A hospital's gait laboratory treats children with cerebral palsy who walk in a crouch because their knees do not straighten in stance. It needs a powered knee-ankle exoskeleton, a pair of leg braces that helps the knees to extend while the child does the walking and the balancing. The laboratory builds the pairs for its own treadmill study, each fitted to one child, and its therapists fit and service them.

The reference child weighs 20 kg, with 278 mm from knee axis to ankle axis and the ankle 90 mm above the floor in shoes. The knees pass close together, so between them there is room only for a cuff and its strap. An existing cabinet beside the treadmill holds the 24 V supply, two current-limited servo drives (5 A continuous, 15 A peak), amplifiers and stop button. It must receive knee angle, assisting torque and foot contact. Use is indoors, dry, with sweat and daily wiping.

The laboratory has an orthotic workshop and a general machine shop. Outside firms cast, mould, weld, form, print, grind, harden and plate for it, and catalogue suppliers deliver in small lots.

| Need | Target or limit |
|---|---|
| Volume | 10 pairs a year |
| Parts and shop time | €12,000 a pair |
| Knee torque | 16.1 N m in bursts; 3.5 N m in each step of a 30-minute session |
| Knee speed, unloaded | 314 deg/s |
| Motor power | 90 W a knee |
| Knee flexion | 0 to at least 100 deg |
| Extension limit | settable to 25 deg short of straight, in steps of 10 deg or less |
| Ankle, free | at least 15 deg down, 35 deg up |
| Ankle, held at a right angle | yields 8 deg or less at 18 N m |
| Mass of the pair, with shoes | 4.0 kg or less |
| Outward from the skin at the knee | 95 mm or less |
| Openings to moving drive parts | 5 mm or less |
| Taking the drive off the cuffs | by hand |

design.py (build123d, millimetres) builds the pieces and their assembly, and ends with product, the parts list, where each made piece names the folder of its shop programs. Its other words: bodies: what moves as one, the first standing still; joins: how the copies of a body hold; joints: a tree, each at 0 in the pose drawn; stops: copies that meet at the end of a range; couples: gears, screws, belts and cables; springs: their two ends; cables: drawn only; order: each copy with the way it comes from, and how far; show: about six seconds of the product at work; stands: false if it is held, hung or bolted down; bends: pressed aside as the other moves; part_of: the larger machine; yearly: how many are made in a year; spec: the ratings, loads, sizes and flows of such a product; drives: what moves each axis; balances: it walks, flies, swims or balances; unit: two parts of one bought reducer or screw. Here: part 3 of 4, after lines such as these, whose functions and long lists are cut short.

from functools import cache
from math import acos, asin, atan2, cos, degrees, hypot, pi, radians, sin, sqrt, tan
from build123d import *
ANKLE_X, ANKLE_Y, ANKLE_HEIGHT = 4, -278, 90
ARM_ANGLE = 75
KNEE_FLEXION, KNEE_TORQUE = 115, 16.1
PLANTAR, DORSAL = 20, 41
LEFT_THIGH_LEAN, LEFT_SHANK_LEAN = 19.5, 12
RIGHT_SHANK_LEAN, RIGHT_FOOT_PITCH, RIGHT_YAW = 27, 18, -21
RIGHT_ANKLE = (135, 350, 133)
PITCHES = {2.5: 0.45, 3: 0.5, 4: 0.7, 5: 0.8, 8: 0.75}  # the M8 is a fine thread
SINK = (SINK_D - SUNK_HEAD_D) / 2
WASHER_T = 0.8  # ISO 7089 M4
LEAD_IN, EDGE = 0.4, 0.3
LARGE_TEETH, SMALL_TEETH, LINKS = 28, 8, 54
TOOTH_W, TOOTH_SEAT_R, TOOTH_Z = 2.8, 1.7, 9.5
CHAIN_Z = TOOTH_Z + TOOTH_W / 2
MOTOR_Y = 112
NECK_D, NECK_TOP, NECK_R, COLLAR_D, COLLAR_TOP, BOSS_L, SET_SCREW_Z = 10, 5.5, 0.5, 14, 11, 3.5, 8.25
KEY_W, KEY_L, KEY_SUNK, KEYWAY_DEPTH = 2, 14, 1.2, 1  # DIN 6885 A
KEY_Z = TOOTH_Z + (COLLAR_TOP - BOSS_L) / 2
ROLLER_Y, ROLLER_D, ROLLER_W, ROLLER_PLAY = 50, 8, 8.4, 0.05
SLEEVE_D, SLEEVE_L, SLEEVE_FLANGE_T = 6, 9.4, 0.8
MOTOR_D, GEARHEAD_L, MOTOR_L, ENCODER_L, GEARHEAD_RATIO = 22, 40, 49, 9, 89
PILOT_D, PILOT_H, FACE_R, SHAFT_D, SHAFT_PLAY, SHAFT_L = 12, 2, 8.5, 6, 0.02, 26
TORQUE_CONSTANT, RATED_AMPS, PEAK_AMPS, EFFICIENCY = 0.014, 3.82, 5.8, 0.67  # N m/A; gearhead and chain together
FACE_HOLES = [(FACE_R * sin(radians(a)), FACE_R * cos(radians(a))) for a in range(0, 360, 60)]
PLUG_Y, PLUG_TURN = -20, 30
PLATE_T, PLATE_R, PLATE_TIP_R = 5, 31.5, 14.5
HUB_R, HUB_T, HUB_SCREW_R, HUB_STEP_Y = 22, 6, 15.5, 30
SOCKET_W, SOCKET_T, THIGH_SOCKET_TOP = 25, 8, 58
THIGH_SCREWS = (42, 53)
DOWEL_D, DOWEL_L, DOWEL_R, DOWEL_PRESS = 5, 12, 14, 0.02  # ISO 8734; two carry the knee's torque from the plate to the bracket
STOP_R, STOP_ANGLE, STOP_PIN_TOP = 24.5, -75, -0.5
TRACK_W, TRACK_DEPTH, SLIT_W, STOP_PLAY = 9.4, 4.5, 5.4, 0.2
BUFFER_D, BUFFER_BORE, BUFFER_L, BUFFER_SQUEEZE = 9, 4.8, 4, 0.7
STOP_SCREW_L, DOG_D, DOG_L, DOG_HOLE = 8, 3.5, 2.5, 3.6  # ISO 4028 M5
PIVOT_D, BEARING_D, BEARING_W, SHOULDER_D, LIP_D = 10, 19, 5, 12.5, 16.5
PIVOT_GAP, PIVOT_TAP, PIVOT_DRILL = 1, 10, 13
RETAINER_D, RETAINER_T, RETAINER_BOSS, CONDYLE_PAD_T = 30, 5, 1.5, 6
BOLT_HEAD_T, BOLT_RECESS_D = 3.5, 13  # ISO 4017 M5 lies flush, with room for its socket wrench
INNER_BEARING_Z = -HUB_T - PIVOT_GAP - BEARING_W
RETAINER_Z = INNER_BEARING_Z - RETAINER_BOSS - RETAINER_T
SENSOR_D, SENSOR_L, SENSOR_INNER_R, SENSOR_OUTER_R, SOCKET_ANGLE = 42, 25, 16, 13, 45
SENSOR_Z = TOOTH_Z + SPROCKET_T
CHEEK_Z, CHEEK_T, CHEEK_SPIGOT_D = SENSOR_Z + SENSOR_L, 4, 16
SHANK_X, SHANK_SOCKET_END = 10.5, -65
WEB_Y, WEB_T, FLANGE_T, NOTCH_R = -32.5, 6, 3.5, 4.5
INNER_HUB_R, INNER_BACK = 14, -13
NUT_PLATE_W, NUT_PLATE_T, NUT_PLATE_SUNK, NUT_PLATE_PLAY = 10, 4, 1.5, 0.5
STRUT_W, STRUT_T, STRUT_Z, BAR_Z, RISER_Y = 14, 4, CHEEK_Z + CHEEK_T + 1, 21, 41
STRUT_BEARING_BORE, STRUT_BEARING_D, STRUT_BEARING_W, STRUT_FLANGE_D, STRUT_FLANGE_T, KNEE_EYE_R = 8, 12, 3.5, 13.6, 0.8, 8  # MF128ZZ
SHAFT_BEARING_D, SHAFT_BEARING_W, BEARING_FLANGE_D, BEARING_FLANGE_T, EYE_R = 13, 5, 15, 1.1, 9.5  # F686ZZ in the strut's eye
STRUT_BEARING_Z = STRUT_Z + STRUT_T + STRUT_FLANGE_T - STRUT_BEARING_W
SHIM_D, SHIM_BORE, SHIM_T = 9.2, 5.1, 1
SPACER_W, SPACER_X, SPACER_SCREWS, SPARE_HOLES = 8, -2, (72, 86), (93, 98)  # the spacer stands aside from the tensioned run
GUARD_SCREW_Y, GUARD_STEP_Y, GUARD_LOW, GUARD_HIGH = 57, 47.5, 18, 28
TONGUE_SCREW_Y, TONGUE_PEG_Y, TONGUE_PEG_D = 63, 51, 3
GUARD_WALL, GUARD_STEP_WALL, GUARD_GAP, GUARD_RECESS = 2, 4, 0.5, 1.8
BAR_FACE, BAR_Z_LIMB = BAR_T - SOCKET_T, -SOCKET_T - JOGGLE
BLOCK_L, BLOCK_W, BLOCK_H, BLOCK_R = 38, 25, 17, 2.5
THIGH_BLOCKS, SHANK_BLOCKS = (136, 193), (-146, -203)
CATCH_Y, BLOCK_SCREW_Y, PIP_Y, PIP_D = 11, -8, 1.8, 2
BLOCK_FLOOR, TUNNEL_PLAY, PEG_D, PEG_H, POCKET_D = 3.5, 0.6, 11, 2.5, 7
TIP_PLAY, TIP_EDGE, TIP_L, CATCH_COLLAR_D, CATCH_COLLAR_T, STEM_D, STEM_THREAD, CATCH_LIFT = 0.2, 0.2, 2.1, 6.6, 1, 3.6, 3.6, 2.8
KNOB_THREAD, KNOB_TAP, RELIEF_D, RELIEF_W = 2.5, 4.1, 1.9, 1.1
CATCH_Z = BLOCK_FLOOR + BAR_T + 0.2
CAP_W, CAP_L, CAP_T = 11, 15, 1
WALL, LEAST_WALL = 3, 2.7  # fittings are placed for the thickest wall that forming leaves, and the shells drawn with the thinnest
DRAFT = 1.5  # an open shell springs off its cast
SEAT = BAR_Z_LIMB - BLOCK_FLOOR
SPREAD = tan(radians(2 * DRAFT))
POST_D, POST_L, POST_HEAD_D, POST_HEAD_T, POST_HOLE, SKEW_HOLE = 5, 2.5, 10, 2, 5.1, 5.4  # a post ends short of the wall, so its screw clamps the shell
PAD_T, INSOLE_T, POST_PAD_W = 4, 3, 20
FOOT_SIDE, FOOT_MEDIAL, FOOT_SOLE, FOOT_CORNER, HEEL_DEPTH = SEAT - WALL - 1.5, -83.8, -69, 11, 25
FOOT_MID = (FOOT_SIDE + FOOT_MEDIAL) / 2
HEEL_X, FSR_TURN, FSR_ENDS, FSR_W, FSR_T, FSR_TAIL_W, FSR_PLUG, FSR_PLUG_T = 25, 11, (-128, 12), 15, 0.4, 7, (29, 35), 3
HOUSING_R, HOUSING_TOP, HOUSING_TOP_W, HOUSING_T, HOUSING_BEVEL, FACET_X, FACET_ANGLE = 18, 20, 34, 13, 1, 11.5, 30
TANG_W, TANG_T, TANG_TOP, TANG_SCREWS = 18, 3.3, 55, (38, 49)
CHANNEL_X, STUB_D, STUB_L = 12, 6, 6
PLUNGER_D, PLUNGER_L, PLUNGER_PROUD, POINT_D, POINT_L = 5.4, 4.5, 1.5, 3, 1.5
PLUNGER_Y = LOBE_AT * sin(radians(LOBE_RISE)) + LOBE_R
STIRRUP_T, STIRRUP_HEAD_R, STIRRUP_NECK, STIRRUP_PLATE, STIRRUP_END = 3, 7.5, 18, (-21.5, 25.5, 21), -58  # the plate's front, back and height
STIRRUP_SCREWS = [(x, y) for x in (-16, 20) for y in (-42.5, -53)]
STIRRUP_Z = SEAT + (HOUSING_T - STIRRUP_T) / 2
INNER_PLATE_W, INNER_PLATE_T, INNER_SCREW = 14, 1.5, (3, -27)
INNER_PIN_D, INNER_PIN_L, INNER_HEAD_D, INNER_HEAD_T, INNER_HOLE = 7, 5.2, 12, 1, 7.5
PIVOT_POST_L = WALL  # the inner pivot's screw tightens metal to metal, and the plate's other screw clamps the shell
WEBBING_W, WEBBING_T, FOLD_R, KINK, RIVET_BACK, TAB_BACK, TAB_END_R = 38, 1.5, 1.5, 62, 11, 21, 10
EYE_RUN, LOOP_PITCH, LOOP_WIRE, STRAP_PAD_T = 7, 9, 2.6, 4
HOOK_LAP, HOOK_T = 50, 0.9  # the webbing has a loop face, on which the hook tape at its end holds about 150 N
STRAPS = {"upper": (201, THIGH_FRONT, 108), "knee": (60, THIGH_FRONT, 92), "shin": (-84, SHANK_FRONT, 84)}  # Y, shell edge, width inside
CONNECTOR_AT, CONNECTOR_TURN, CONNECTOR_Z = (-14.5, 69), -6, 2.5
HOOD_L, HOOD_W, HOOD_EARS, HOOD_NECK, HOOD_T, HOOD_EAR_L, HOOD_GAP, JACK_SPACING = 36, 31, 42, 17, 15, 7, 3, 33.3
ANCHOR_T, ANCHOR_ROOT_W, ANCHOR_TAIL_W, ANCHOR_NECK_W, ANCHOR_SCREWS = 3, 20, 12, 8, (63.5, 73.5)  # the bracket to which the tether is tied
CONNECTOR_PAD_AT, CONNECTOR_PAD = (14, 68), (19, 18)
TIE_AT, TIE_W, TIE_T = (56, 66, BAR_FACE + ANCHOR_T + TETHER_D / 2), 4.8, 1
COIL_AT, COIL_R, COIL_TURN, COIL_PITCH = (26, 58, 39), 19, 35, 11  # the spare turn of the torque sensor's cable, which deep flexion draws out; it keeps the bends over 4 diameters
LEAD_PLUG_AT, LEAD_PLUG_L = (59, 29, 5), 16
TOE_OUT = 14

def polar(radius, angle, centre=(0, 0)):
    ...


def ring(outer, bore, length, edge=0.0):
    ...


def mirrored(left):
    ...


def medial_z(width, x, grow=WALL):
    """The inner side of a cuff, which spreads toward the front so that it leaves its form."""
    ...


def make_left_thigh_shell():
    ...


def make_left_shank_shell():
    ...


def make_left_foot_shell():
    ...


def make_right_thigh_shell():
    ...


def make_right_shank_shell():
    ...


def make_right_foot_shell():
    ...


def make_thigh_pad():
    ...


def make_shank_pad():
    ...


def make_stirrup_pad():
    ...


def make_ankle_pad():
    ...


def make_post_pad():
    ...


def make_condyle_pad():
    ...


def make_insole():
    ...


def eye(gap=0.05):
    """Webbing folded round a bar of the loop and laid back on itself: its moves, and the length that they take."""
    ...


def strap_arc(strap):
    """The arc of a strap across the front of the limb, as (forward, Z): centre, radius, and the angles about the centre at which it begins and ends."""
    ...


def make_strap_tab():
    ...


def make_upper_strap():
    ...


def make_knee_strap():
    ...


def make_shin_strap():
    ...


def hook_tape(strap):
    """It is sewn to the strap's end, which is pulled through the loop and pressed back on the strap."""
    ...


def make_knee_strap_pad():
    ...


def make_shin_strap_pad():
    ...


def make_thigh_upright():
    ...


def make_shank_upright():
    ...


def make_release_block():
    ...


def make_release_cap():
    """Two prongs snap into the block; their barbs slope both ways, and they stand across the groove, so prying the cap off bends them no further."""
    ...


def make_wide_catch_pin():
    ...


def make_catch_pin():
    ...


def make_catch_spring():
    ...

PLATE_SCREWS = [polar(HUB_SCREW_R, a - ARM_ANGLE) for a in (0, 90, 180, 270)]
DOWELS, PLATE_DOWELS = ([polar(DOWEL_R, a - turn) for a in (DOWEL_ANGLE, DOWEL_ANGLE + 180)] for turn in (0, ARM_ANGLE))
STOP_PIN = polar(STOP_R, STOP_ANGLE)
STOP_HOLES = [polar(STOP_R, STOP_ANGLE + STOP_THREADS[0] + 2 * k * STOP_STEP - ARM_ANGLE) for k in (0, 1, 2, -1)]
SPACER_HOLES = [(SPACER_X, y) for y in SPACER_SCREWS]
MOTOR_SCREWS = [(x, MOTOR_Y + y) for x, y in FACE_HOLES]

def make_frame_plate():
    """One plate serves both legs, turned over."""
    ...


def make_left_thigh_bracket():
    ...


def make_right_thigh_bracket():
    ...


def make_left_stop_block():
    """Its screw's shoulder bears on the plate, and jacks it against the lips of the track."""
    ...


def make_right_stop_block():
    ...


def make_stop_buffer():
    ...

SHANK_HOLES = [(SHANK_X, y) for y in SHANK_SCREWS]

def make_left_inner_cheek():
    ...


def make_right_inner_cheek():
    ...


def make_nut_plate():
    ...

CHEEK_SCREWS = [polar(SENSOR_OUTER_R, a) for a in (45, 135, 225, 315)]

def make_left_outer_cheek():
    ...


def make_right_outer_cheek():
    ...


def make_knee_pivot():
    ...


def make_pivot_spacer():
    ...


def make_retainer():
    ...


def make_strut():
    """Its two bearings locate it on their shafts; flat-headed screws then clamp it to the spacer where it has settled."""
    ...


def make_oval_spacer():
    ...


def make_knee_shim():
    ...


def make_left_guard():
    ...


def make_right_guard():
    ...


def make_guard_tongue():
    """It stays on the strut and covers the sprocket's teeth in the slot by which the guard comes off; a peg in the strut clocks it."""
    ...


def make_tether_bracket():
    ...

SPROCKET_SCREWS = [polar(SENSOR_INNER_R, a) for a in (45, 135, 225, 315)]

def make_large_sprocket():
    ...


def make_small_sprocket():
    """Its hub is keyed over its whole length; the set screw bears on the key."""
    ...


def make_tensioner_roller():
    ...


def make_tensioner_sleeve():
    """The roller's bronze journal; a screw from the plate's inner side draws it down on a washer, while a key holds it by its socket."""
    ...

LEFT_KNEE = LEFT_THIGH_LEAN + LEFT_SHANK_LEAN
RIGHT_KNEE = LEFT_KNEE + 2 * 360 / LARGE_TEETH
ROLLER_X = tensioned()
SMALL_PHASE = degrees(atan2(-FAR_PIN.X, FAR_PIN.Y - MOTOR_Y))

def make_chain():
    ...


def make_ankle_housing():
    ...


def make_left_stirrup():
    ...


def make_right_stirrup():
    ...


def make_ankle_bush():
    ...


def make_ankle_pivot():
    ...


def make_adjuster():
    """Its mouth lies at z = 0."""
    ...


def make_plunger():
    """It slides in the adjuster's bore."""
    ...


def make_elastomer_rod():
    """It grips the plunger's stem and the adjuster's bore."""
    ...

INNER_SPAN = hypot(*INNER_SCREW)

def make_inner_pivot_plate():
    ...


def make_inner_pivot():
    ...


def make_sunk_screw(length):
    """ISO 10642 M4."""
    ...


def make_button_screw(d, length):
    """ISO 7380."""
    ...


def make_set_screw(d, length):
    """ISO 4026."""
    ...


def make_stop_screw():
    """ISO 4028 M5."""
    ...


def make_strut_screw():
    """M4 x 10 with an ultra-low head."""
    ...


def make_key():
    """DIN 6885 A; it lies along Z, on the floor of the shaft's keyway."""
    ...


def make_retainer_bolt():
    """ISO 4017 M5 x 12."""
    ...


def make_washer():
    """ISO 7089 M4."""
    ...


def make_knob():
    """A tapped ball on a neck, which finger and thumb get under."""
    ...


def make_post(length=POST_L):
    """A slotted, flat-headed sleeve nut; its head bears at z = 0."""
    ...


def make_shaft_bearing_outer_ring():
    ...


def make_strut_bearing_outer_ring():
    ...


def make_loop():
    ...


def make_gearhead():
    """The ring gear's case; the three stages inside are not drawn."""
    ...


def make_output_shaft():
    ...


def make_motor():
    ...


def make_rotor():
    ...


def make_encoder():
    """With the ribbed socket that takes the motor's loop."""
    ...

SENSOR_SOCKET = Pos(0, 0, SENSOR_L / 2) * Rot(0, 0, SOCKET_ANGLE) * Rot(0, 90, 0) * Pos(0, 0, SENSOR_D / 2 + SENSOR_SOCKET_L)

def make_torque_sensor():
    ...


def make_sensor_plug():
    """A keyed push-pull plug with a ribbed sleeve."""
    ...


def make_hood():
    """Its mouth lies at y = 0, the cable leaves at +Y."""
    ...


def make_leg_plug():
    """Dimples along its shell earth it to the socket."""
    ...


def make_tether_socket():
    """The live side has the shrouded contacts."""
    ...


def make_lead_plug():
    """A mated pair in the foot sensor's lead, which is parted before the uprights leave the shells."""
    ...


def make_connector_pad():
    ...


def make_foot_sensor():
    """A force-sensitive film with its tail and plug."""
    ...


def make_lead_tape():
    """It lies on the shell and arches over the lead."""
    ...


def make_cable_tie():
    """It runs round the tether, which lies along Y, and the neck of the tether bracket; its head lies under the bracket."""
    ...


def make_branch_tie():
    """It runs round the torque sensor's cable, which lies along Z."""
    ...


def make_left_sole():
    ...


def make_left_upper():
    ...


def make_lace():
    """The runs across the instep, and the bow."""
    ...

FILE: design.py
# ---------------------------------------------------------------- places

FOOT = [Pos(-ANKLE_Y * sin(radians(LEFT_SHANK_LEAN)) + ANKLE_X * cos(radians(LEFT_SHANK_LEAN)), 0, ANKLE_HEIGHT) * Rot(90, 0, 0),
        Pos(RIGHT_ANKLE) * Rot(0, 0, RIGHT_YAW) * Rot(90, 0, 0) * Rot(0, 0, RIGHT_FOOT_PITCH)]
ANKLE_POSE, KNEE_POSE = (LEFT_SHANK_LEAN, RIGHT_SHANK_LEAN - RIGHT_FOOT_PITCH), (LEFT_KNEE, RIGHT_KNEE)
SHANK = [foot * Rot(0, 0, angle) * Pos(-ANKLE_X, -ANKLE_Y) for foot, angle in zip(FOOT, ANKLE_POSE)]
THIGH = [shank * Rot(0, 0, -angle) for shank, angle in zip(SHANK, KNEE_POSE)]
ARM = [thigh * Rot(0, 0, ARM_ANGLE) for thigh in THIGH]
OVER, HANDED, INWARD = Rot(0, 180, 0), Location(), Rot(0, 180, 0)


def both(frames, *places, right=OVER):
    """The places on the left leg, then their mirror images on the right; right turns or shifts the piece so that it mirrors itself."""
    image = lambda p: Location((p.position.X, p.position.Y, -p.position.Z), (-p.orientation.X, -p.orientation.Y, p.orientation.Z))
    places = places or [Location()]
    return [frames[0] * p for p in places] + [frames[1] * image(p) * right for p in places]


def each(*groups):
    """Several groups of places, the left leg's first."""
    return [p for g in groups for p in g[:len(g) // 2]] + [p for g in groups for p in g[len(g) // 2:]]


def at(centres, z, turn=Location()):
    return [Pos(x, y, z) * turn for x, y in centres]


def on_medial(strap):
    """The screwed end of a strap on the inner side of its shell."""
    y, edge, width = STRAPS[strap]
    return Pos(edge, y, medial_z(width, edge)) * Rot(0, -2 * DRAFT, 0) * Rot(180, 0, 0) * Rot(0, 0, 90) * Pos(0, -TAB_BACK)


def on_lateral(strap):
    y, edge, _ = STRAPS[strap]
    return Pos(edge + TAB_BACK, y, SEAT) * Rot(0, 0, 90)


def on_strap(strap, lift, skip=0):
    """A place on the strap's arc, skip degrees from the loop."""
    centre, radius, start, _ = strap_arc(strap)
    return Pos(-centre.X, STRAPS[strap][0], centre.Y) * Rot(0, 0, 90) * Rot(start - 90 - skip, 0, 0) * Pos(0, 0, radius + lift)


def straps(place, offset=Location()):
    return each(*[both(SHANK if strap == "shin" else THIGH, place(strap) * offset) for strap in STRAPS])


def blocks(offset=Location(), which=(0, 1)):
    """Block 0 of each pair is the one nearer the knee."""
    return each(both(THIGH, *[Pos(0, THIGH_BLOCKS[k], SEAT) * offset for k in which]), both(SHANK, *[Pos(SHANK_X, SHANK_BLOCKS[k], SEAT) * offset for k in which]))


def coil(angle):
    """A point of the spare turn, and its heading; from its tie it stands outward, clear of the hoods."""
    run, side = Vector(*polar(1, COIL_TURN)), Vector(*polar(COIL_PITCH / (2 * pi), COIL_TURN + 90))
    return Vector(COIL_AT) - (Vector(0, 0, cos(angle)) + run * sin(angle)) * COIL_R + side * (angle - pi), Vector(0, 0, sin(angle)) - run * cos(angle) + side / COIL_R


RIVET = Pos(0, TAB_BACK - RIVET_BACK)
HEM = Pos(0, TAB_BACK, WEBBING_T + eye()[3]) * Rot(180, 0, 0)

ON_LOOP = Pos(0, TAB_BACK, -WALL) * Rot(-KINK, 0, 0) * Pos(0, EYE_RUN + LOOP_PITCH / 2, WALL + WEBBING_T + FOLD_R)
ANKLE = Pos(ANKLE_X, ANKLE_Y, SEAT)
CHANNELS = [ANKLE * Pos(x, PLUNGER_Y, HOUSING_T / 2) * Rot(-90, 0, 0) for x in (-CHANNEL_X, CHANNEL_X)]
INNER_JOINT = Location(Plane((0, 0, FOOT_MEDIAL), x_dir=(-INNER_SCREW[1], INNER_SCREW[0], SPREAD * (-INNER_SCREW[1] - INNER_SCREW[0]) / sqrt(2)),
                             z_dir=(SPREAD / sqrt(2), -SPREAD / sqrt(2), -1))) * Rot(0, 0, 180)
MOTOR = Pos(0, MOTOR_Y)
PINION = MOTOR * Rot(0, 0, SMALL_PHASE)
ROLLER = Pos(ROLLER_X, ROLLER_Y)
CONNECTOR = Pos(*CONNECTOR_AT, CONNECTOR_Z + HOOD_T / 2) * Rot(0, 0, CONNECTOR_TURN)
LEG_END, TETHER_END = CONNECTOR * Rot(0, 0, 90) * Pos(0, HOOD_GAP), CONNECTOR * Rot(0, 0, -90) * Pos(0, HOOD_GAP)
SHOE = Pos(0, 0, FOOT_MID) * Rot(0, TOE_OUT, 0) * Pos(0, 0, 2)
HARNESS_Z = CONNECTOR_Z + HOOD_T / 2
OUTLETS = [(*polar(HOOD_GAP + HOOD_L, CONNECTOR_TURN + turn, CONNECTOR_AT), HARNESS_Z) for turn in (0, 180)]
BRANCH_TIE = Location(Plane(coil(0)[0], (0, 0, -1), coil(0)[1]))
FOOTBED = Pos(0, FOOT_SOLE + WALL, FOOT_MID) * Rot(90, 0, 0)
FOOT_SENSOR = FOOTBED * Pos(HEEL_X, 0) * Rot(0, 0, -FSR_TURN) * Rot(180, 0, 0)

if __name__ == "__main__":
    def copies(places, piece):
        return [place * piece for place in places]

    assembly = Compound(children=[
        THIGH[0] * make_left_thigh_shell(),  # Left thigh shell-1
        THIGH[1] * make_right_thigh_shell(),  # Right thigh shell-1
        SHANK[0] * make_left_shank_shell(),  # Left shank shell-1
        SHANK[1] * make_right_shank_shell(),  # Right shank shell-1
        FOOT[0] * make_left_foot_shell(),  # Left foot shell-1
        FOOT[1] * make_right_foot_shell(),  # Right foot shell-1
        *copies(both(THIGH, Pos(0, 0, SEAT - WALL - PAD_T), right=Pos(0, 0, -PAD_T)), make_thigh_pad()),  # Thigh pad
        *copies(both(SHANK, Pos(0, 0, SEAT - WALL - PAD_T), right=Pos(0, 0, -PAD_T)), make_shank_pad()),  # Shank pad
        *copies(both(FOOT, Pos(0, 0, FOOT_SIDE - WALL - PAD_T), right=Pos(0, 0, -PAD_T)), make_stirrup_pad()),  # Stirrup pad
        *copies(both(FOOT, INNER_JOINT * Pos(0, 0, -WALL - PAD_T)), make_ankle_pad()),  # Ankle pad
        *copies(straps(on_medial, RIVET * Pos(0, 0, -WALL - PAD_T)), make_post_pad()),  # Post pad
        *copies(both(FOOT, FOOTBED * Pos(0, 0, -INSOLE_T), right=Pos(0, 0, -INSOLE_T)), make_insole()),  # Insole
        *copies(both(FOOT, FOOT_SENSOR, right=Rot(180, 0, 0)), make_foot_sensor()),  # Foot sensor
        *copies(straps(on_lateral), make_strap_tab()),  # Strap tab
        *copies(straps(on_lateral, ON_LOOP), make_loop()),  # Strap loop
        *copies(both(THIGH, on_medial("upper") * HEM), make_upper_strap()),  # Upper strap
        *copies(both(THIGH, on_medial("knee") * HEM), make_knee_strap()),  # Knee strap
        *copies(both(SHANK, on_medial("shin") * HEM), make_shin_strap()),  # Shin strap
        *copies(both(THIGH, on_strap("upper", WEBBING_T)), hook_tape("upper")),  # Upper hook tape
        *copies(both(THIGH, on_strap("knee", WEBBING_T)), hook_tape("knee")),  # Knee hook tape
        *copies(both(SHANK, on_strap("shin", WEBBING_T)), hook_tape("shin")),  # Shin hook tape
        *copies(both(THIGH, on_strap("knee", -STRAP_PAD_T, 4)), make_knee_strap_pad()),  # Knee strap pad
        *copies(both(SHANK, on_strap("shin", -STRAP_PAD_T, 4)), make_shin_strap_pad()),  # Shin strap pad
        *copies(straps(on_lateral, RIVET * Pos(0, 0, 2 * WEBBING_T)), make_washer()),  # Tab washer
        *copies(straps(on_lateral, RIVET * Pos(0, 0, 2 * WEBBING_T + WASHER_T)), make_button_screw(4, 8)),  # Tab screw
        *copies(straps(on_lateral, RIVET * Pos(0, 0, -WALL)), make_post()),  # Tab post
        *copies(straps(on_medial, RIVET * Pos(0, 0, 2 * WEBBING_T)), make_washer()),  # Strap washer
        *copies(straps(on_medial, RIVET * Pos(0, 0, 2 * WEBBING_T + WASHER_T)), make_button_screw(4, 8)),  # Strap screw
        *copies(straps(on_medial, RIVET * Pos(0, 0, -WALL)), make_post()),  # Strap post
        *copies(blocks(), make_release_block()),  # Release block
        *copies(blocks(Pos(0, BLOCK_SCREW_Y, BLOCK_FLOOR - SINK)), make_sunk_screw(8)),  # Release screw
        *copies(blocks(Pos(0, BLOCK_SCREW_Y, -WALL)), make_post()),  # Release post
        *copies(blocks(Pos(0, BLOCK_SCREW_Y, BLOCK_H - CAP_T)), make_release_cap()),  # Release cap
        *copies(blocks(Pos(0, CATCH_Y, CATCH_Z), [0]), make_wide_catch_pin()),  # Wide catch pin
        *copies(blocks(Pos(0, CATCH_Y, CATCH_Z), [1]), make_catch_pin()),  # Catch pin
        *copies(blocks(Pos(0, CATCH_Y, CATCH_Z + CATCH_COLLAR_T)), make_catch_spring()),  # Catch spring
        *copies(blocks(Pos(0, CATCH_Y, BLOCK_H)), make_knob()),  # Catch knob
        *copies(both(THIGH, Pos(0, 0, -SOCKET_T)), make_thigh_upright()),  # Thigh upright
        *copies(both(SHANK, Pos(SHANK_X, 0, -SOCKET_T) * Rot(0, 0, 180)), make_shank_upright()),  # Shank upright
        THIGH[0] * make_left_thigh_bracket(),  # Left thigh bracket-1
        THIGH[1] * make_right_thigh_bracket(),  # Right thigh bracket-1
        *copies(both(THIGH, *[Pos(0, y, -SINK) for y in THIGH_SCREWS]), make_sunk_screw(8)),  # Thigh screw
        *copies(both(ARM, right=Pos(0, 0, -PLATE_T)), make_frame_plate()),  # Frame plate
        *copies(both(ARM, *at(PLATE_SCREWS, PLATE_T)), make_button_screw(4, 10)),  # Plate screw
        *copies(both(THIGH, *at(DOWELS, -HUB_T)), ring(DOWEL_D, 0, DOWEL_L, LEAD_IN)),  # Plate dowel
        *copies(both(SHANK, Pos(*STOP_PIN, STOP_PIN_TOP - DOWEL_L)), ring(DOWEL_D, 0, DOWEL_L, LEAD_IN)),  # Stop pin
        *copies(both(SHANK, Pos(*STOP_PIN, -(TRACK_DEPTH + BUFFER_L) / 2)), make_stop_buffer()),  # Stop buffer
        THIGH[0] * Rot(0, 0, STOP_ANGLE) * make_left_stop_block(),  # Left stop block-1
        THIGH[1] * Rot(0, 0, STOP_ANGLE) * make_right_stop_block(),  # Right stop block-1
        *copies(both(ARM, Pos(*STOP_HOLES[0], DOG_L - STOP_SCREW_L) * INWARD), make_stop_screw()),  # Stop screw
        *copies(both(THIGH), make_knee_pivot()),  # Knee pivot
        *copies(both(THIGH, Pos(0, 0, -HUB_T - PIVOT_GAP)), make_pivot_spacer()),  # Pivot spacer
        *copies(both(THIGH, *at([(0, 0)], INNER_BEARING_Z), Pos(0, 0, TOOTH_Z)), ring(12.9, PIVOT_D, BEARING_W)),  # Knee bearing inner ring
        *copies(both(SHANK, *at([(0, 0)], INNER_BEARING_Z), Pos(0, 0, TOOTH_Z)), ring(BEARING_D, 13.3, BEARING_W, 0.3)),  # Knee bearing outer ring
        *copies(both(THIGH, Pos(0, 0, RETAINER_Z)), make_retainer()),  # Retainer
        *copies(both(THIGH, Pos(0, 0, RETAINER_Z + BOLT_HEAD_T) * INWARD), make_retainer_bolt()),  # Retainer bolt
        *copies(both(THIGH, Pos(0, 0, RETAINER_Z - CONDYLE_PAD_T)), make_condyle_pad()),  # Condyle pad
        SHANK[0] * make_left_inner_cheek(),  # Left inner cheek-1
        SHANK[1] * make_right_inner_cheek(),  # Right inner cheek-1
        SHANK[0] * make_left_outer_cheek(),  # Left outer cheek-1
        SHANK[1] * make_right_outer_cheek(),  # Right outer cheek-1
        *copies(both(SHANK, Pos(SHANK_X, 0, INNER_BACK + NUT_PLATE_SUNK - NUT_PLATE_T)), make_nut_plate()),  # Nut plate
        *copies(both(SHANK, *at(SHANK_HOLES, BAR_FACE + FLANGE_T - SINK)), make_sunk_screw(16)),  # Shank screw
        *copies(both(SHANK, Pos(0, 0, TOOTH_Z)), make_large_sprocket()),  # Large sprocket
        *copies(both(SHANK, *at(SPROCKET_SCREWS, TOOTH_Z + SINK, INWARD)), make_sunk_screw(12)),  # Sprocket screw
        *copies(both(SHANK, Pos(0, 0, SENSOR_Z), right=OVER * Rot(0, 0, 180 - 2 * SOCKET_ANGLE)), make_torque_sensor()),  # Torque sensor
        *copies(both(SHANK, Pos(0, 0, SENSOR_Z) * SENSOR_SOCKET), make_sensor_plug()),  # Sensor plug
        *copies(both(SHANK, *at(CHEEK_SCREWS, CHEEK_Z + CHEEK_T - SINK)), make_sunk_screw(12)),  # Sensor screw
        *copies(both(SHANK, Pos(0, 0, STRUT_BEARING_Z)), ring(9.3, STRUT_BEARING_BORE, STRUT_BEARING_W)),  # Strut bearing inner ring
        *copies(both(ARM, Pos(0, 0, STRUT_Z + STRUT_T)), make_strut_bearing_outer_ring()),  # Strut bearing outer ring
        *copies(both(ARM, PINION * Pos(0, 0, BAR_Z + STRUT_T + BEARING_FLANGE_T - SHAFT_BEARING_W)), ring(8.2, SHAFT_D, SHAFT_BEARING_W)),  # Shaft bearing inner ring
        *copies(both(ARM, MOTOR * Pos(0, 0, BAR_Z + STRUT_T)), make_shaft_bearing_outer_ring()),  # Shaft bearing outer ring
        *copies(both(SHANK, Pos(0, 0, STRUT_BEARING_Z + STRUT_BEARING_W)), make_knee_shim()),  # Knee shim
        *copies(both(SHANK, Pos(0, 0, STRUT_BEARING_Z + STRUT_BEARING_W + SHIM_T)), make_button_screw(5, 12)),  # Knee bolt
        *copies(both(ARM), make_strut()),  # Strut
        *copies(both(ARM, Pos(SPACER_X, 0, PLATE_T)), make_oval_spacer()),  # Oval spacer
        *copies(both(ARM, *at(SPACER_HOLES, 0, INWARD)), make_button_screw(4, 12)),  # Spacer screw
        *copies(both(ARM, *at(SPACER_HOLES, BAR_Z + STRUT_T)), make_strut_screw()),  # Strut screw
        *copies(both(ARM, MOTOR), make_gearhead()),  # Gearhead
        *copies(both(ARM, PINION), make_output_shaft()),  # Output shaft
        *copies(both(ARM, MOTOR * Pos(0, 0, -GEARHEAD_L)), make_motor()),  # Motor
        *copies(both(ARM, MOTOR * Pos(0, 0, -GEARHEAD_L)), make_rotor()),  # Rotor
        *copies(both(ARM, MOTOR * Pos(0, 0, -GEARHEAD_L - MOTOR_L) * Rot(0, 0, PLUG_TURN)), make_encoder()),  # Encoder
        *copies(both(ARM, *at(MOTOR_SCREWS, PLATE_T)), make_button_screw(2.5, 8)),  # Motor screw
        *copies(both(ARM, PINION * Pos(0, 0, TOOTH_Z)), make_small_sprocket()),  # Small sprocket
        *copies(both(ARM, PINION * Pos(0, 0, KEY_Z)), make_key()),  # Key
        *copies(both(ARM, PINION * Pos(0, SHAFT_D / 2 - KEY_SUNK + KEY_W + 3, TOOTH_Z + SET_SCREW_Z) * Rot(-90, 0, 0)), make_set_screw(3, 3)),  # Set screw
        *copies(both(ARM, Pos(0, 0, CHAIN_Z), right=HANDED), make_chain()),  # Chain
        *copies(both(ARM, ROLLER * Pos(0, 0, PLATE_T + WASHER_T + (SLEEVE_L - SLEEVE_FLANGE_T - ROLLER_W) / 2)), make_tensioner_roller()),  # Tensioner roller
        *copies(both(ARM, ROLLER * Pos(0, 0, PLATE_T + WASHER_T)), make_tensioner_sleeve()),  # Tensioner sleeve
        *copies(both(ARM, ROLLER * Pos(0, 0, PLATE_T), ROLLER * Pos(0, 0, -WASHER_T)), make_washer()),  # Tensioner washer
        *copies(both(ARM, ROLLER * Pos(0, 0, -WASHER_T) * INWARD), make_button_screw(4, 12)),  # Tensioner screw
        ARM[0] * make_left_guard(),  # Left guard-1
        ARM[1] * make_right_guard(),  # Right guard-1
        both(ARM)[0] * make_guard_tongue(),  # Left tongue-1
        both(ARM)[1] * make_guard_tongue(),  # Right tongue-1
        *copies(both(ARM, Pos(0, TONGUE_SCREW_Y, GUARD_LOW - GUARD_WALL) * INWARD), make_button_screw(3, 8)),  # Tongue screw
        *copies(both(ARM, Pos(0, GUARD_SCREW_Y, GUARD_HIGH)), make_button_screw(3, 6)),  # Guard screw
        *copies(both(THIGH, Pos(0, 0, BAR_FACE), right=Pos(0, 0, -ANCHOR_T)), make_tether_bracket()),  # Tether bracket
        *copies(both(THIGH, *[Pos(0, y, BAR_FACE + ANCHOR_T) for y in ANCHOR_SCREWS]), make_button_screw(4, 8)),  # Bracket screw
        *copies(both(THIGH, Pos(*CONNECTOR_PAD_AT, BAR_FACE + ANCHOR_T)), make_connector_pad()),  # Connector pad
        *copies(both(THIGH, LEG_END), make_hood()),  # Leg hood
        *copies(both(THIGH, LEG_END), make_leg_plug()),  # Leg plug
        *copies(both(THIGH, TETHER_END), make_hood()),  # Tether hood
        *copies(both(THIGH, TETHER_END), make_tether_socket()),  # Tether socket
        *copies(both(THIGH, *[TETHER_END * Pos(x * JACK_SPACING / 2, HOOD_EAR_L) * Rot(-90, 0, 0) for x in (-1, 1)]), make_button_screw(2.5, 12)),  # Jack screw
        *copies(both(THIGH, Pos(TIE_AT) * Rot(0, 0, 90)), make_cable_tie()),  # Cable tie
        *copies(both(THIGH, BRANCH_TIE), make_branch_tie()),  # Branch tie
        *copies(both(THIGH, Pos(LEAD_PLUG_AT)), make_lead_plug()),  # Lead plug
        SHANK[0] * make_lead_tape(),  # Left tape-1
        SHANK[1] * mirrored(make_lead_tape()),  # Right tape-1
        *copies(both(SHANK, ANKLE), make_ankle_housing()),  # Ankle housing
        *copies(both(SHANK, *[ANKLE * Pos(0, y, TANG_T - SINK) for y in TANG_SCREWS]), make_sunk_screw(8)),  # Tang screw
        *copies(both(SHANK, *[ANKLE * Pos(0, y, -WALL) for y in TANG_SCREWS]), make_post()),  # Tang post
        *copies(both(SHANK, *CHANNELS), make_plunger()),  # Plunger
        *copies(both(SHANK, *[c * Pos(0, 0, PLUNGER_L) for c in CHANNELS]), make_elastomer_rod()),  # Elastomer rod
        *copies(both(SHANK, *[c * Pos(0, 0, PLUNGER_PROUD) for c in CHANNELS]), make_adjuster()),  # Adjuster
        *copies(both(SHANK, ANKLE * Pos(0, 0, HOUSING_T)), make_ankle_pivot()),  # Ankle pivot
        *copies(both(SHANK, ANKLE * Pos(0, 0, HOUSING_T - SINK)), make_sunk_screw(16)),  # Ankle screw
        FOOT[0] * Pos(0, 0, STIRRUP_Z) * make_left_stirrup(),  # Left stirrup-1
        FOOT[1] * Pos(0, 0, -STIRRUP_Z) * make_right_stirrup(),  # Right stirrup-1
        *copies(both(FOOT, Pos(0, 0, STIRRUP_Z)), make_ankle_bush()),  # Ankle bush
        *copies(both(FOOT, *at(STIRRUP_SCREWS, FOOT_SIDE + STIRRUP_T)), make_washer()),  # Stirrup washer
        *copies(both(FOOT, *at(STIRRUP_SCREWS, FOOT_SIDE + STIRRUP_T + WASHER_T)), make_button_screw(4, 8)),  # Stirrup screw
        *copies(both(FOOT, *at(STIRRUP_SCREWS, FOOT_SIDE - WALL)), make_post()),  # Stirrup post
        *copies(both(FOOT, INNER_JOINT), make_inner_pivot_plate()),  # Inner pivot plate
        *copies(both(FOOT, INNER_JOINT * Pos(0, 0, INNER_PLATE_T)), make_inner_pivot()),  # Inner pivot
        *copies(both(FOOT, INNER_JOINT * Pos(0, 0, INNER_PLATE_T + INNER_PIN_L + INNER_HEAD_T)), make_button_screw(4, 12)),  # Inner pivot screw
        *copies(both(FOOT, INNER_JOINT * Pos(0, -INNER_SPAN, INNER_PLATE_T)), make_button_screw(4, 6)),  # Inner plate screw
        *copies(both(FOOT, INNER_JOINT * Pos(0, 0, -WALL)), make_post(PIVOT_POST_L)),  # Pivot post
        *copies(both(FOOT, INNER_JOINT * Pos(0, -INNER_SPAN, -WALL)), make_post()),  # Inner post
        both(FOOT, SHOE, right=HANDED)[0] * make_left_sole(),  # Left sole-1
        both(FOOT, SHOE, right=HANDED)[1] * mirrored(make_left_sole()),  # Right sole-1
        both(FOOT, SHOE, right=HANDED)[0] * make_left_upper(),  # Left upper-1
        both(FOOT, SHOE, right=HANDED)[1] * mirrored(make_left_upper()),  # Right upper-1
        both(FOOT, SHOE, right=HANDED)[0] * make_lace(),  # Left lace-1
        both(FOOT, SHOE, right=HANDED)[1] * mirrored(make_lace()),  # Right lace-1
    ])


# ---------------------------------------------------------------- product

SIDES = ("left", "right")
ALU, BLACK_ALU, STEEL = "#a9a7a0 anodised aluminium", "#232325 anodised aluminium", "stainless steel"
GEARMOTOR = "brushless motor 24 V 90 W 3.82 A 16300 rpm, with high-torque planetary gearbox 89:1 for 3.3 N m continuous and 5 N m peak, Hall sensors and encoder"
TORQUE_SENSOR = "flanged reaction torque sensor 22 N m, 350 ohm bridge, 2 mV/V, 10 V, with keyed plug"
LEG_CONNECTOR, TETHER_CONNECTOR = "D-sub 15 plug with hood, 5 A a contact", "D-sub 15 socket with hood, 5 A a contact"


def made(folder, material, finish, **more):
    return {"folder": folder, "material": material, "finish": finish, **more}


def tapped(d, start, end):
    return {"male": False, "d": d, "pitch": PITCHES[d], "from": list(start), "to": list(end)}


def threaded(d, length):
    return {**tapped(d, (0, 0, 0), (0, 0, -length)), "male": True}


def bought(name, finish, grams, material="steel", **more):
    return {"bought": name, "finish": finish, "material": material, "grams": grams, **more}


def one(leg, name, per_leg=1, *which):
    """The copies of a piece on one leg."""
    return [f"{name}-{leg * per_leg + k}" for k in which or range(1, per_leg + 1)]


def handed(leg, name):
    return [f"{SIDES[leg].capitalize()} {name}-1"]


def point(frame, leg, x=0, y=0, z=0):
    return [round(v, 3) for v in (frame[leg] * Pos(x, y, z * (1 - 2 * leg))).position]


def way(frame, leg, x=0, y=0, z=0):
    return [round(v, 5) for v in (frame[leg] * Pos(Vector(x, y, z * (1 - 2 * leg)).normalized())).position - frame[leg].position]


def catch_pin(leg, k):
    """Catches 1 and 3 are those nearer the knee."""
    return one(leg, "Wide catch pin" if k % 2 else "Catch pin", 2, (k + 1) // 2)


def knee_torque(amps):
    return round(amps * TORQUE_CONSTANT * GEARHEAD_RATIO * LARGE_TEETH / SMALL_TEETH * EFFICIENCY, 1)


PIECES = {
    **{f"{side} {name} shell": made(f"{side.lower()}_{name}_shell", "PP", finish) for side in ("Left", "Right")
       for name, finish in (("thigh", "#4b4443 plastic"), ("shank", "#4b4a46 plastic"), ("foot", "#7a8fc4 plastic"))},
    **{f"{side} {name}": made(f"{side.lower()}_{name.replace(' ', '_')}", material, finish) for side in ("Left", "Right")
       for name, material, finish in (("inner cheek", "aluminium 7075-T6", ALU), ("outer cheek", "aluminium 7075-T6", ALU), ("stirrup", "stainless steel 420", STEEL),
                                      ("thigh bracket", "aluminium 7075-T6", ALU), ("stop block", "stainless steel 303", STEEL))},
    **{f"{side} {name}": made(folder, "ABS", finish) for side, finish in (("Left", "#ff5a14 plastic"), ("Right", "#1a1a1a plastic"))
       for name, folder in (("guard", f"{side.lower()}_guard"), ("tongue", "guard_tongue"))},
    **{name: made(name.lower().replace(" ", "_"), material, finish) for name, material, finish in (
        ("Thigh pad", "foam", "#d8d6d0 foam"), ("Shank pad", "foam", "#d8d6d0 foam"), ("Insole", "foam", "#7a8fc4 foam"),
        ("Stirrup pad", "foam", "#d8d6d0 foam"), ("Ankle pad", "foam", "#d8d6d0 foam"), ("Post pad", "foam", "#d8d6d0 foam"),
        ("Wide catch pin", "stainless steel 303", STEEL), ("Stop buffer", "TPU", "#1a1a1a plastic"), ("Tether bracket", "aluminium 6061-T6", BLACK_ALU),
        ("Strap tab", "fabric", "#181818 fabric"), ("Upper strap", "fabric", "#181818 fabric"), ("Knee strap", "fabric", "#181818 fabric"),
        ("Shin strap", "fabric", "#181818 fabric"), ("Knee strap pad", "felt", "#222222 felt"), ("Shin strap pad", "felt", "#222222 felt"),
        ("Release block", "PA12", "#1e1f1d plastic"), ("Release cap", "PA12", "#eeeeee plastic"), ("Catch pin", "stainless steel 303", STEEL),
        ("Catch spring", "stainless steel 304", STEEL), ("Thigh upright", "aluminium 6061-T6", "polished aluminium"),
        ("Shank upright", "aluminium 6061-T6", "polished aluminium"), ("Condyle pad", "foam", "#d8d6d0 foam"), ("Adjuster", "alloy steel 42CrMo4", "blackened steel"),
        ("Frame plate", "aluminium 6061-T6", BLACK_ALU), ("Knee pivot", "stainless steel 303", STEEL),
        ("Pivot spacer", "stainless steel 303", STEEL), ("Retainer", "aluminium 6061-T6", "aluminium"), ("Nut plate", "stainless steel 304", STEEL),
        ("Large sprocket", "steel C45", "blackened steel"), ("Small sprocket", "case-hardening steel 16MnCr5", "blackened steel"),
        ("Knee shim", "stainless steel 303", STEEL), ("Strut", "aluminium 7075-T6", BLACK_ALU),
        ("Oval spacer", "aluminium 6061-T6", BLACK_ALU), ("Tensioner roller", "bearing steel 100Cr6", "blackened steel"),
        ("Tensioner sleeve", "phosphor bronze", "bronze"), ("Plunger", "stainless steel 420", STEEL), ("Ankle housing", "aluminium 7075-T6", "#77726a anodised aluminium"),
        ("Ankle pivot", "stainless steel 303", STEEL), ("Ankle bush", "phosphor bronze", "bronze"), ("Elastomer rod", "TPU", "#c8321e plastic"),
        ("Inner pivot plate", "stainless steel 304", STEEL), ("Inner pivot", "stainless steel 303", STEEL))},
    # Screws are A2-70. They, the knobs and the adjusters are set with medium-strength thread locker, except the guard's and the jack screws.
    **{name: {"bought": standard, "finish": STEEL} for name, standard in (
        ("Tab screw", "ISO7380 M4x8"), ("Strap screw", "ISO7380 M4x8"), ("Release screw", "ISO10642 M4x8"),
        ("Thigh screw", "ISO10642 M4x8"), ("Plate screw", "ISO7380 M4x10"), ("Knee bearing inner ring", "BEARING 6800"),
        ("Knee bearing outer ring", "BEARING 6800"), ("Retainer bolt", "ISO4017 M5x12"), ("Shank screw", "ISO10642 M4x16"), ("Sprocket screw", "ISO10642 M4x12"),
        ("Sensor screw", "ISO10642 M4x12"), ("Knee bolt", "ISO7380 M5x12"), ("Spacer screw", "ISO7380 M4x12"), ("Motor screw", "ISO7380 M2.5x8"),
        ("Set screw", "ISO4026 M3x3"), ("Tensioner washer", "ISO7089 M4"), ("Tensioner screw", "ISO7380 M4x12"), ("Bracket screw", "ISO7380 M4x8"),
        ("Tab washer", "ISO7089 M4"), ("Strap washer", "ISO7089 M4"), ("Stirrup washer", "ISO7089 M4"),
        ("Guard screw", "ISO7380 M3x6"), ("Tongue screw", "ISO7380 M3x8"), ("Jack screw", "ISO7380 M2.5x12"), ("Tang screw", "ISO10642 M4x8"), ("Ankle screw", "ISO10642 M4x16"),
        ("Stirrup screw", "ISO7380 M4x8"), ("Inner pivot screw", "ISO7380 M4x12"), ("Inner plate screw", "ISO7380 M4x6"))},
    "Stop screw": bought("dog-point socket set screw ISO 4028 M5 x 8 45H", "blackened steel", 0.8, threads=[threaded(5, STOP_SCREW_L - DOG_L)]),
    "Strut screw": bought("ultra-low-head socket screw M4 x 10", STEEL, 1.4, "stainless steel 304", threads=[threaded(4, 10)]),
    "Key": bought("parallel key DIN 6885 A 2 x 2 x 14", "steel", 0.4, "steel C45"),
    **{f"{name} post": bought(f"slotted flat-headed sleeve nut M4, barrel {POST_D} x {length}", STEEL, 1.1, "stainless steel 304", threads=[tapped(4, (0, 0, length), (0, 0, -POST_HEAD_T))])
       for length, names in ((POST_L, ("Tab", "Strap", "Release", "Tang", "Stirrup", "Inner")), (PIVOT_POST_L, ("Pivot",))) for name in names},
    **{f"{strap.capitalize()} hook tape": bought(f"sew-on hook tape {WEBBING_W} mm, {HOOK_LAP} long", "#181818 fabric", 0.7, "fabric") for strap in STRAPS},
    **{f"Strut bearing {part} ring": bought("flanged ball bearing MF128ZZ 8 x 12 x 3.5", "steel", grams) for part, grams in (("inner", 0.4), ("outer", 0.8))},
    **{f"Shaft bearing {part} ring": bought("flanged ball bearing F686ZZ 6 x 13 x 5", "steel", grams) for part, grams in (("inner", 0.8), ("outer", 2.2))},
    "Catch knob": bought("necked ball knob 6 mm, tapped M2.5", STEEL, 1.1, "stainless steel 304", threads=[tapped(KNOB_THREAD, (0, 0, 0), (0, 0, KNOB_TAP))]),
    **{name: bought("hardened dowel pin ISO 8734 5 x 12", "steel", 1.8, "bearing steel 100Cr6") for name in ("Stop pin", "Plate dowel")},
    "Strap loop": bought("welded wire loop for 38 mm webbing", STEEL, 4.3, "stainless steel 304"),

    "Gearhead": bought(GEARMOTOR, STEEL, 70, threads=[tapped(2.5, (x, y, 0), (x, y, -5)) for x, y in FACE_HOLES]),
    "Output shaft": bought(GEARMOTOR, "steel", 40),
    "Motor": bought(GEARMOTOR, "blackened steel", 100),
    "Rotor": bought(GEARMOTOR, "steel", 25),
    "Encoder": bought(GEARMOTOR, "#161616 plastic", 15, "PBT-GF30"),
    "Chain": bought(f"roller chain ANSI 25, {LINKS} links with joining link", "blackened steel", 46),
    "Torque sensor": bought(TORQUE_SENSOR, BLACK_ALU, 85, "aluminium",
                            threads=[tapped(4, (x, y, SENSOR_L), (x, y, SENSOR_L - 9)) for x, y in CHEEK_SCREWS] + [tapped(4, (x, y, 0), (x, y, 9)) for x, y in SPROCKET_SCREWS]),
    "Sensor plug": bought(TORQUE_SENSOR, STEEL, 1.5, "brass"),
    "Foot sensor": bought("force-sensitive resistor strip 15 x 140, 5 V, with keyed plug", "#2a2a2a plastic", 1.5, "PET"),
    "Connector pad": bought("self-adhesive hook-and-loop pad 19 x 18", "#181818 fabric", 0.5, "fabric"),
    "Lead plug": bought("keyed and latched in-line connector, 2 poles", "#1f4a35 plastic", 1, "PA6"),
    "Cable tie": bought("releasable cable tie 4.8 x 100, 220 N", "#eeeeee plastic", 0.6, "PA6"),
    "Branch tie": bought("cable tie 2.5 x 100", "#eeeeee plastic", 0.1, "PA6"),
    **{f"{side} tape": bought("cloth tape 24 mm", "#e4e4e0 fabric", 0.3, "fabric") for side in ("Left", "Right")},
    "Leg hood": bought(LEG_CONNECTOR, "#8c897e plastic", 14, "ABS"),
    "Leg plug": bought(LEG_CONNECTOR, "brass", 9, threads=[tapped(2.5, (x * JACK_SPACING / 2, 0.8 - 2 * HOOD_GAP, 0), (x * JACK_SPACING / 2, 0, 0)) for x in (-1, 1)]),
    "Tether hood": bought(TETHER_CONNECTOR, "#8c897e plastic", 14, "ABS"),
    "Tether socket": bought(TETHER_CONNECTOR, "brass", 8),
    **{f"{side} {part}": bought(f"child's sports shoe, {side.lower()}", finish, grams, material) for side in ("Left", "Right")
       for part, finish, grams, material in (("sole", "#8fe028 foam", 95, "foam"), ("upper", "#1b1b1b fabric", 80, "fabric"), ("lace", "#d4f04a fabric", 5, "fabric"))},
}


def leg_bodies(leg):
    side, n = SIDES[leg], lambda *a: one(leg, *a)
    return {
        f"{side} shank": [*handed(leg, "shank shell"), *handed(leg, "inner cheek"), *handed(leg, "outer cheek"), *handed(leg, "tape"), *n("Shank pad"), *n("Shin strap"), *n("Shin strap pad"),
                          *n("Shin hook tape"), *[c for name in ("Strap tab", "Strap loop", "Tab washer", "Tab screw", "Tab post", "Strap washer", "Strap screw", "Strap post", "Post pad") for c in n(name, 3, 3)],
                          *[c for name in ("Release block", "Release screw", "Release post", "Release cap", "Catch spring") for c in n(name, 4, 3, 4)],
                          *n("Shank upright"), *n("Stop pin"), *n("Stop buffer"), *n("Knee bearing outer ring", 2), *n("Nut plate"), *n("Shank screw", 2), *n("Large sprocket"), *n("Sprocket screw", 4),
                          *n("Torque sensor"), *n("Sensor plug"), *n("Sensor screw", 4), *n("Strut bearing inner ring"), *n("Knee shim"), *n("Knee bolt"), *n("Ankle housing"),
                          *n("Tang screw", 2), *n("Tang post", 2), *n("Plunger", 2), *n("Elastomer rod", 2), *n("Adjuster", 2), *n("Ankle pivot"), *n("Ankle screw")],
        f"{side} foot": [*[c for name in ("foot shell", "stirrup", "sole", "upper", "lace") for c in handed(leg, name)], *n("Insole"), *n("Foot sensor"), *n("Ankle bush"),
                         *n("Stirrup washer", 4), *n("Stirrup screw", 4), *n("Stirrup post", 4), *n("Stirrup pad"), *n("Ankle pad"),
                         *n("Inner pivot plate"), *n("Inner pivot"), *n("Inner pivot screw"), *n("Inner plate screw"), *n("Pivot post"), *n("Inner post")],
        f"{side} pinion": [*n("Output shaft"), *n("Small sprocket"), *n("Key"), *n("Set screw"), *n("Shaft bearing inner ring")],
        f"{side} rotor": n("Rotor"),
        f"{side} roller": n("Tensioner roller"),
        **{f"{side} catch {k}": [*catch_pin(leg, k), *n("Catch knob", 4, k)] for k in (1, 2, 3, 4)},
    }


def catches(leg):
    """Number, body that carries it, frame, and place of each catch."""
    return [(k + 1, "thighs", THIGH, 0, y + CATCH_Y) for k, y in enumerate(THIGH_BLOCKS)] + [(k + 3, f"{SIDES[leg]} shank", SHANK, SHANK_X, y + CATCH_Y) for k, y in enumerate(SHANK_BLOCKS)]


def leg_joints(leg):
    """A positive angle bends the knee, and lowers the toes. The ankle's load is the wearer's foot; the stop block is set to the wearer's knee, and the controller keeps within it."""
    side, axis = SIDES[leg], way(THIGH, leg, z=1 - 2 * leg)
    hinge = lambda name, on, where, **more: {"name": f"{side} {name}", "type": "hinge", "on": on, "at": where, "axis": axis, **more}
    return [
        hinge("knee", "thighs", point(THIGH, leg), moves=f"{side} shank", range=[-KNEE_POSE[leg], KNEE_FLEXION - KNEE_POSE[leg]]),
        hinge("ankle", f"{side} shank", point(FOOT, leg, z=STIRRUP_Z + STIRRUP_T / 2), moves=f"{side} foot", range=[ANKLE_POSE[leg] - DORSAL, ANKLE_POSE[leg] + PLANTAR], holds_by="load"),
        hinge("pinion", "thighs", point(ARM, leg, 0, MOTOR_Y, CHAIN_Z), moves=f"{side} pinion"),
        hinge("rotor", "thighs", point(ARM, leg, 0, MOTOR_Y, -GEARHEAD_L - MOTOR_L / 2), moves=f"{side} rotor"),
        hinge("roller", "thighs", point(ARM, leg, ROLLER_X, ROLLER_Y, CHAIN_Z), moves=f"{side} roller"),
        *[{"name": f"{side} catch {k}", "type": "slide", "on": on, "moves": f"{side} catch {k}", "at": point(frame, leg, x, y, SEAT + CATCH_Z),
           "axis": way(frame, leg, z=1), "range": [0, CATCH_LIFT]} for k, on, frame, x, y in catches(leg)],
    ]


def leg_joins(leg):
    n, h = lambda *a: one(leg, *a)[0], lambda name: handed(leg, name)[0]
    return [
        [h("tape"), h("shank shell"), "glue"],  # the tape's own pressure-sensitive adhesive
        *[[n(pad), n("Release post", 4, k), "glue"] for pad, ks in (("Thigh pad", (1, 2)), ("Shank pad", (3, 4))) for k in ks],
        *[[n("Post pad", 3, k), n("Strap post", 3, k), "glue"] for k in (1, 2, 3)],
        *[[n(pad), post, "glue"] for pad, posts in (("Stirrup pad", one(leg, "Stirrup post", 4)), ("Ankle pad", [n("Pivot post"), n("Inner post")])) for post in posts],
        *[[n("Elastomer rod", 2, k), n(gripped, 2, k), "press"] for k in (1, 2) for gripped in ("Plunger", "Adjuster")],
        [n("Foot sensor"), n("Insole"), "glue"], [n("Insole"), h("foot shell"), "rests"],  # the insole is self-adhesive too
        [n("Knee strap pad"), n("Knee strap"), "sew"], [n("Shin strap pad"), n("Shin strap"), "sew"],
        *[[n(f"{strap.capitalize()} hook tape"), n(f"{strap.capitalize()} strap"), "sew"] for strap in STRAPS],
        *[[n("Strap loop", 3, k), n("Strap tab", 3, k), "linked"] for k in (1, 2, 3)],
        *[[n("Release cap", 4, k), n("Release block", 4, k), "snap"] for k in (1, 2, 3, 4)],
        *[[n("Plate dowel", 2, k), h("thigh bracket"), "press"] for k in (1, 2)],
        [n("Stop pin"), h("inner cheek"), "press"], [n("Stop pin"), n("Stop buffer"), "press"], [n("Condyle pad"), n("Retainer"), "glue"],
        [n("Knee bearing outer ring", 2, 1), h("inner cheek"), "press"], [n("Knee bearing outer ring", 2, 2), n("Large sprocket"), "press"],
        [n("Knee bearing inner ring", 2, 2), n("Knee pivot"), "press"], [n("Strut bearing outer ring"), n("Strut"), "press"], [n("Shaft bearing outer ring"), n("Strut"), "press"],
        [n("Ankle bush"), h("stirrup"), "press"],
        [n("Shaft bearing inner ring"), n("Output shaft"), "glue"],  # a removable retaining compound, so that no pressing force reaches the gearhead
        [n("Cable tie"), n("Tether bracket"), "tie"],
        [n("Connector pad"), n("Tether bracket"), "glue"], [n("Connector pad"), n("Tether hood"), "glue"],
    ]


def leg_order(leg):
    side, n, h = SIDES[leg], lambda *a: one(leg, *a), lambda name: handed(leg, name)
    put = lambda names, frame=THIGH, x=0, y=0, z=1, travel=40, **more: {"put": names, "from": way(frame, leg, x, y, z), "travel": travel, **more}
    inward = lambda names, frame=THIGH, travel=40: put(names, frame, z=-1, travel=travel)
    group = lambda name, first, *steps: {"group": f"{side} {name}", "steps": [{"put": first}, *steps]}
    ready = lambda name: [f"@{side} {name}"]
    move = lambda frame, x=0, y=0, z=0: [round(v * sqrt(x * x + y * y + z * z), 2) for v in way(frame, leg, x, y, z)]
    from_within = lambda names, frame, z, x=-110, y=0: {"put": names, "path": [move(frame, z=z), move(frame, x, y)]}
    pulled = lambda frame, *ks: {c: move(frame, z=CATCH_LIFT) for k in ks for c in (*catch_pin(leg, k), *n("Catch knob", 4, k))}

    def release(k, frame):
        return [group(f"release {k}", n("Release block", 4, k), inward(n("Catch spring", 4, k), frame), inward(catch_pin(leg, k), frame), put(n("Catch knob", 4, k), frame))]

    def cuff(frame, ks, strap_names):
        js = [1 + list(STRAPS).index(s) for s in strap_names]
        return [from_within([*n("Release post", 4, *ks), *n("Tab post", 3, *js)], frame, -10), from_within(n("Strap post", 3, *js), frame, 10),
                *[put(ready(f"release {k}"), frame) for k in ks], put(n("Release screw", 4, *ks), frame), put(n("Release cap", 4, *ks), frame),
                put(n("Strap loop", 3, *js), frame), {"put": n("Strap tab", 3, *js), "in_place": "threaded"}, put(n("Tab washer", 3, *js), frame), put(n("Tab screw", 3, *js), frame),
                *[{"put": ready(f"{s} strap"), "in_place": "threaded"} for s in strap_names],
                put(n("Strap washer", 3, *js), frame, SPREAD, 0, -1), put(n("Strap screw", 3, *js), frame, SPREAD, 0, -1),
                put(n(f"{strap_names[-1].capitalize()} strap pad"), frame, 1, 0, 0, 20)]

    def liners(frame, pad, *js):
        """They go on last, for a driver holds each post by its slot until its screw is tight."""
        return [from_within(n(pad), frame, -4, 0, 220), from_within(n("Post pad", 3, *js), frame, 20, 0, 220)]

    skew = (SPREAD / sqrt(2), -SPREAD / sqrt(2), -1)
    return [
        *[g for k, _, frame, _, _ in catches(leg) for g in release(k, frame)],
        *[group(f"{s} strap", n(f"{s.capitalize()} strap"), put(n(f"{s.capitalize()} hook tape"), SHANK if s == "shin" else THIGH, 0, 1, 0)) for s in STRAPS],
        group("thigh cuff", h("thigh shell"), *cuff(THIGH, (1, 2), ("upper", "knee")), *liners(THIGH, "Thigh pad", 1, 2)),
        group("stirrup", h("stirrup"), put(n("Ankle bush"), FOOT)),
        *[group(f"ankle stop {k}", n("Adjuster", 2, k), put(n("Elastomer rod", 2, k), SHANK, 0, -1, 0), put(n("Plunger", 2, k), SHANK, 0, -1, 0)) for k in (1, 2)],
        group("ankle joint", n("Ankle housing"), put(ready("stirrup"), FOOT, 0, -1, 0), put(n("Ankle pivot")), put(n("Ankle screw")),
              *[put(ready(f"ankle stop {k}"), SHANK, 0, 1, 0, 60) for k in (1, 2)]),
        group("foot piece", h("foot shell"), {"put": n("Foot sensor"), "path": [move(FOOT, -25, 0, 25 * tan(radians(FSR_TURN))), move(FOOT, -110, 110)]},
              put(n("Insole"), FOOT, -1, 1, 0, 150), from_within(n("Stirrup post", 4), FOOT, -10, -110, 110), from_within([*n("Pivot post"), *n("Inner post")], FOOT, 10, -110, 110),
              put(n("Inner pivot plate"), FOOT, *skew), put(n("Inner plate screw"), FOOT, *skew)),
        group("shoe", [*h("sole"), *h("upper"), *h("lace")]),
        group("lower brace", h("shank shell"), from_within(n("Tang post", 2), SHANK, -10), *cuff(SHANK, (3, 4), ("shin",)),
              put(ready("foot piece"), FOOT, 0, -1, 0, 90), put(ready("ankle joint")), put(n("Tang screw", 2)), put(n("Stirrup washer", 4)), put(n("Stirrup screw", 4)),
              put(n("Inner pivot"), FOOT, *skew), put(n("Inner pivot screw"), FOOT, *skew),
              *liners(SHANK, "Shank pad", 3), from_within(n("Stirrup pad"), FOOT, -10, -110, 110), from_within(n("Ankle pad"), FOOT, 10, -110, 110),
              {"put": ready("shoe"), "in_place": "tied"}),  # pulled on, and laced over the wearer's foot
        # The pivot is pressed in before the sensor goes on, while a sleeve through the sprocket's lip backs the inner ring. It slides in plate and bracket.
        group("sensor", n("Large sprocket"), inward([*n("Knee bearing outer ring", 2, 2), *n("Knee bearing inner ring", 2, 2)]), inward(n("Knee pivot")),
              put(n("Torque sensor")), inward(n("Sprocket screw", 4))),
        # The buffer is laid in the track, and the plate backs it when the cheek's pin is pushed in.
        group("bracket", h("thigh bracket"), put(n("Plate dowel", 2)), put(h("stop block")), put(n("Stop buffer"))),
        group("tensioner", n("Tensioner sleeve"), inward(n("Tensioner roller"))),
        group("cheek", h("inner cheek"), put(n("Stop pin")), put([*n("Knee bearing outer ring", 2, 1), *n("Knee bearing inner ring", 2, 1)]), inward(n("Nut plate"))),
        group("strut", n("Strut"), put([*n("Strut bearing outer ring"), *n("Strut bearing inner ring")]), put([*n("Shaft bearing outer ring"), *n("Shaft bearing inner ring")]),
              inward(h("tongue")), inward(n("Tongue screw"))),
        # The chain is closed with the knee half bent: the joining link lies on the far side of the large sprocket, clip outward, and never leaves it.
        group("drive", n("Frame plate"), inward(ready("bracket")), put(n("Plate screw", 4)), inward(n("Stop screw")),
              inward(n("Thigh upright")), put(n("Thigh screw", 2)), put(n("Oval spacer")), inward(n("Spacer screw", 2)),
              inward([c for name in ("Gearhead", "Output shaft", "Motor", "Rotor", "Encoder") for c in n(name)]),
              {"put": n("Key"), "path": [move(ARM, *polar(4, 90 + SMALL_PHASE)), move(ARM, z=40)]}, put(n("Motor screw", len(FACE_HOLES))),
              put(n("Small sprocket")), put(n("Set screw"), ARM, *polar(1, 90 + SMALL_PHASE), 0), put(ready("sensor")), {"put": n("Chain"), "in_place": "wound"},
              {"put": n("Tensioner washer", 2, 1), "path": [move(ARM, 8), move(ARM, z=40)]}, put(ready("tensioner")), inward(n("Tensioner washer", 2, 2)), inward(n("Tensioner screw")),
              inward(n("Pivot spacer")), inward(ready("cheek")), inward(n("Retainer")), inward(n("Retainer bolt")), inward(n("Condyle pad")),
              put(n("Shank upright"), travel=70), put(h("outer cheek"), travel=70), put(n("Sensor screw", 4)), put(n("Shank screw", 2), travel=70),
              put(ready("strut")), put(n("Knee shim")), put(n("Knee bolt")), put(n("Strut screw", 2), travel=60),
              {"put": h("guard"), "path": [move(ARM, z=5), move(ARM, y=18), move(ARM, z=60)]}, put(n("Guard screw")),
              put(n("Tether bracket")), put(n("Bracket screw", 2)), put(n("Connector pad")), put([*n("Tether hood"), *n("Tether socket")]),
              put([*n("Leg hood"), *n("Leg plug")], THIGH, *polar(1, 180 + CONNECTOR_TURN), 0), put(n("Jack screw", 2), THIGH, *polar(1, CONNECTOR_TURN), 0, 50)),
        group("upper brace", ready("thigh cuff"), put(ready("drive"), THIGH, 0, -1, 0, 200, aside=pulled(THIGH, 1, 2))),
        {"put": ready("lower brace")} if leg == 0 else put(ready("lower brace"), travel=150),
        put(ready("upper brace"), SHANK, 0, 1, 0, 200, aside=pulled(SHANK, 3, 4)),
        put(h("tape"), SHANK, 1, 0, 1), put(n("Lead plug")), put(n("Sensor plug"), SHANK, *polar(1, SOCKET_ANGLE), 0),
        {"put": [*n("Cable tie"), *n("Branch tie")], "in_place": "tied"},
    ]
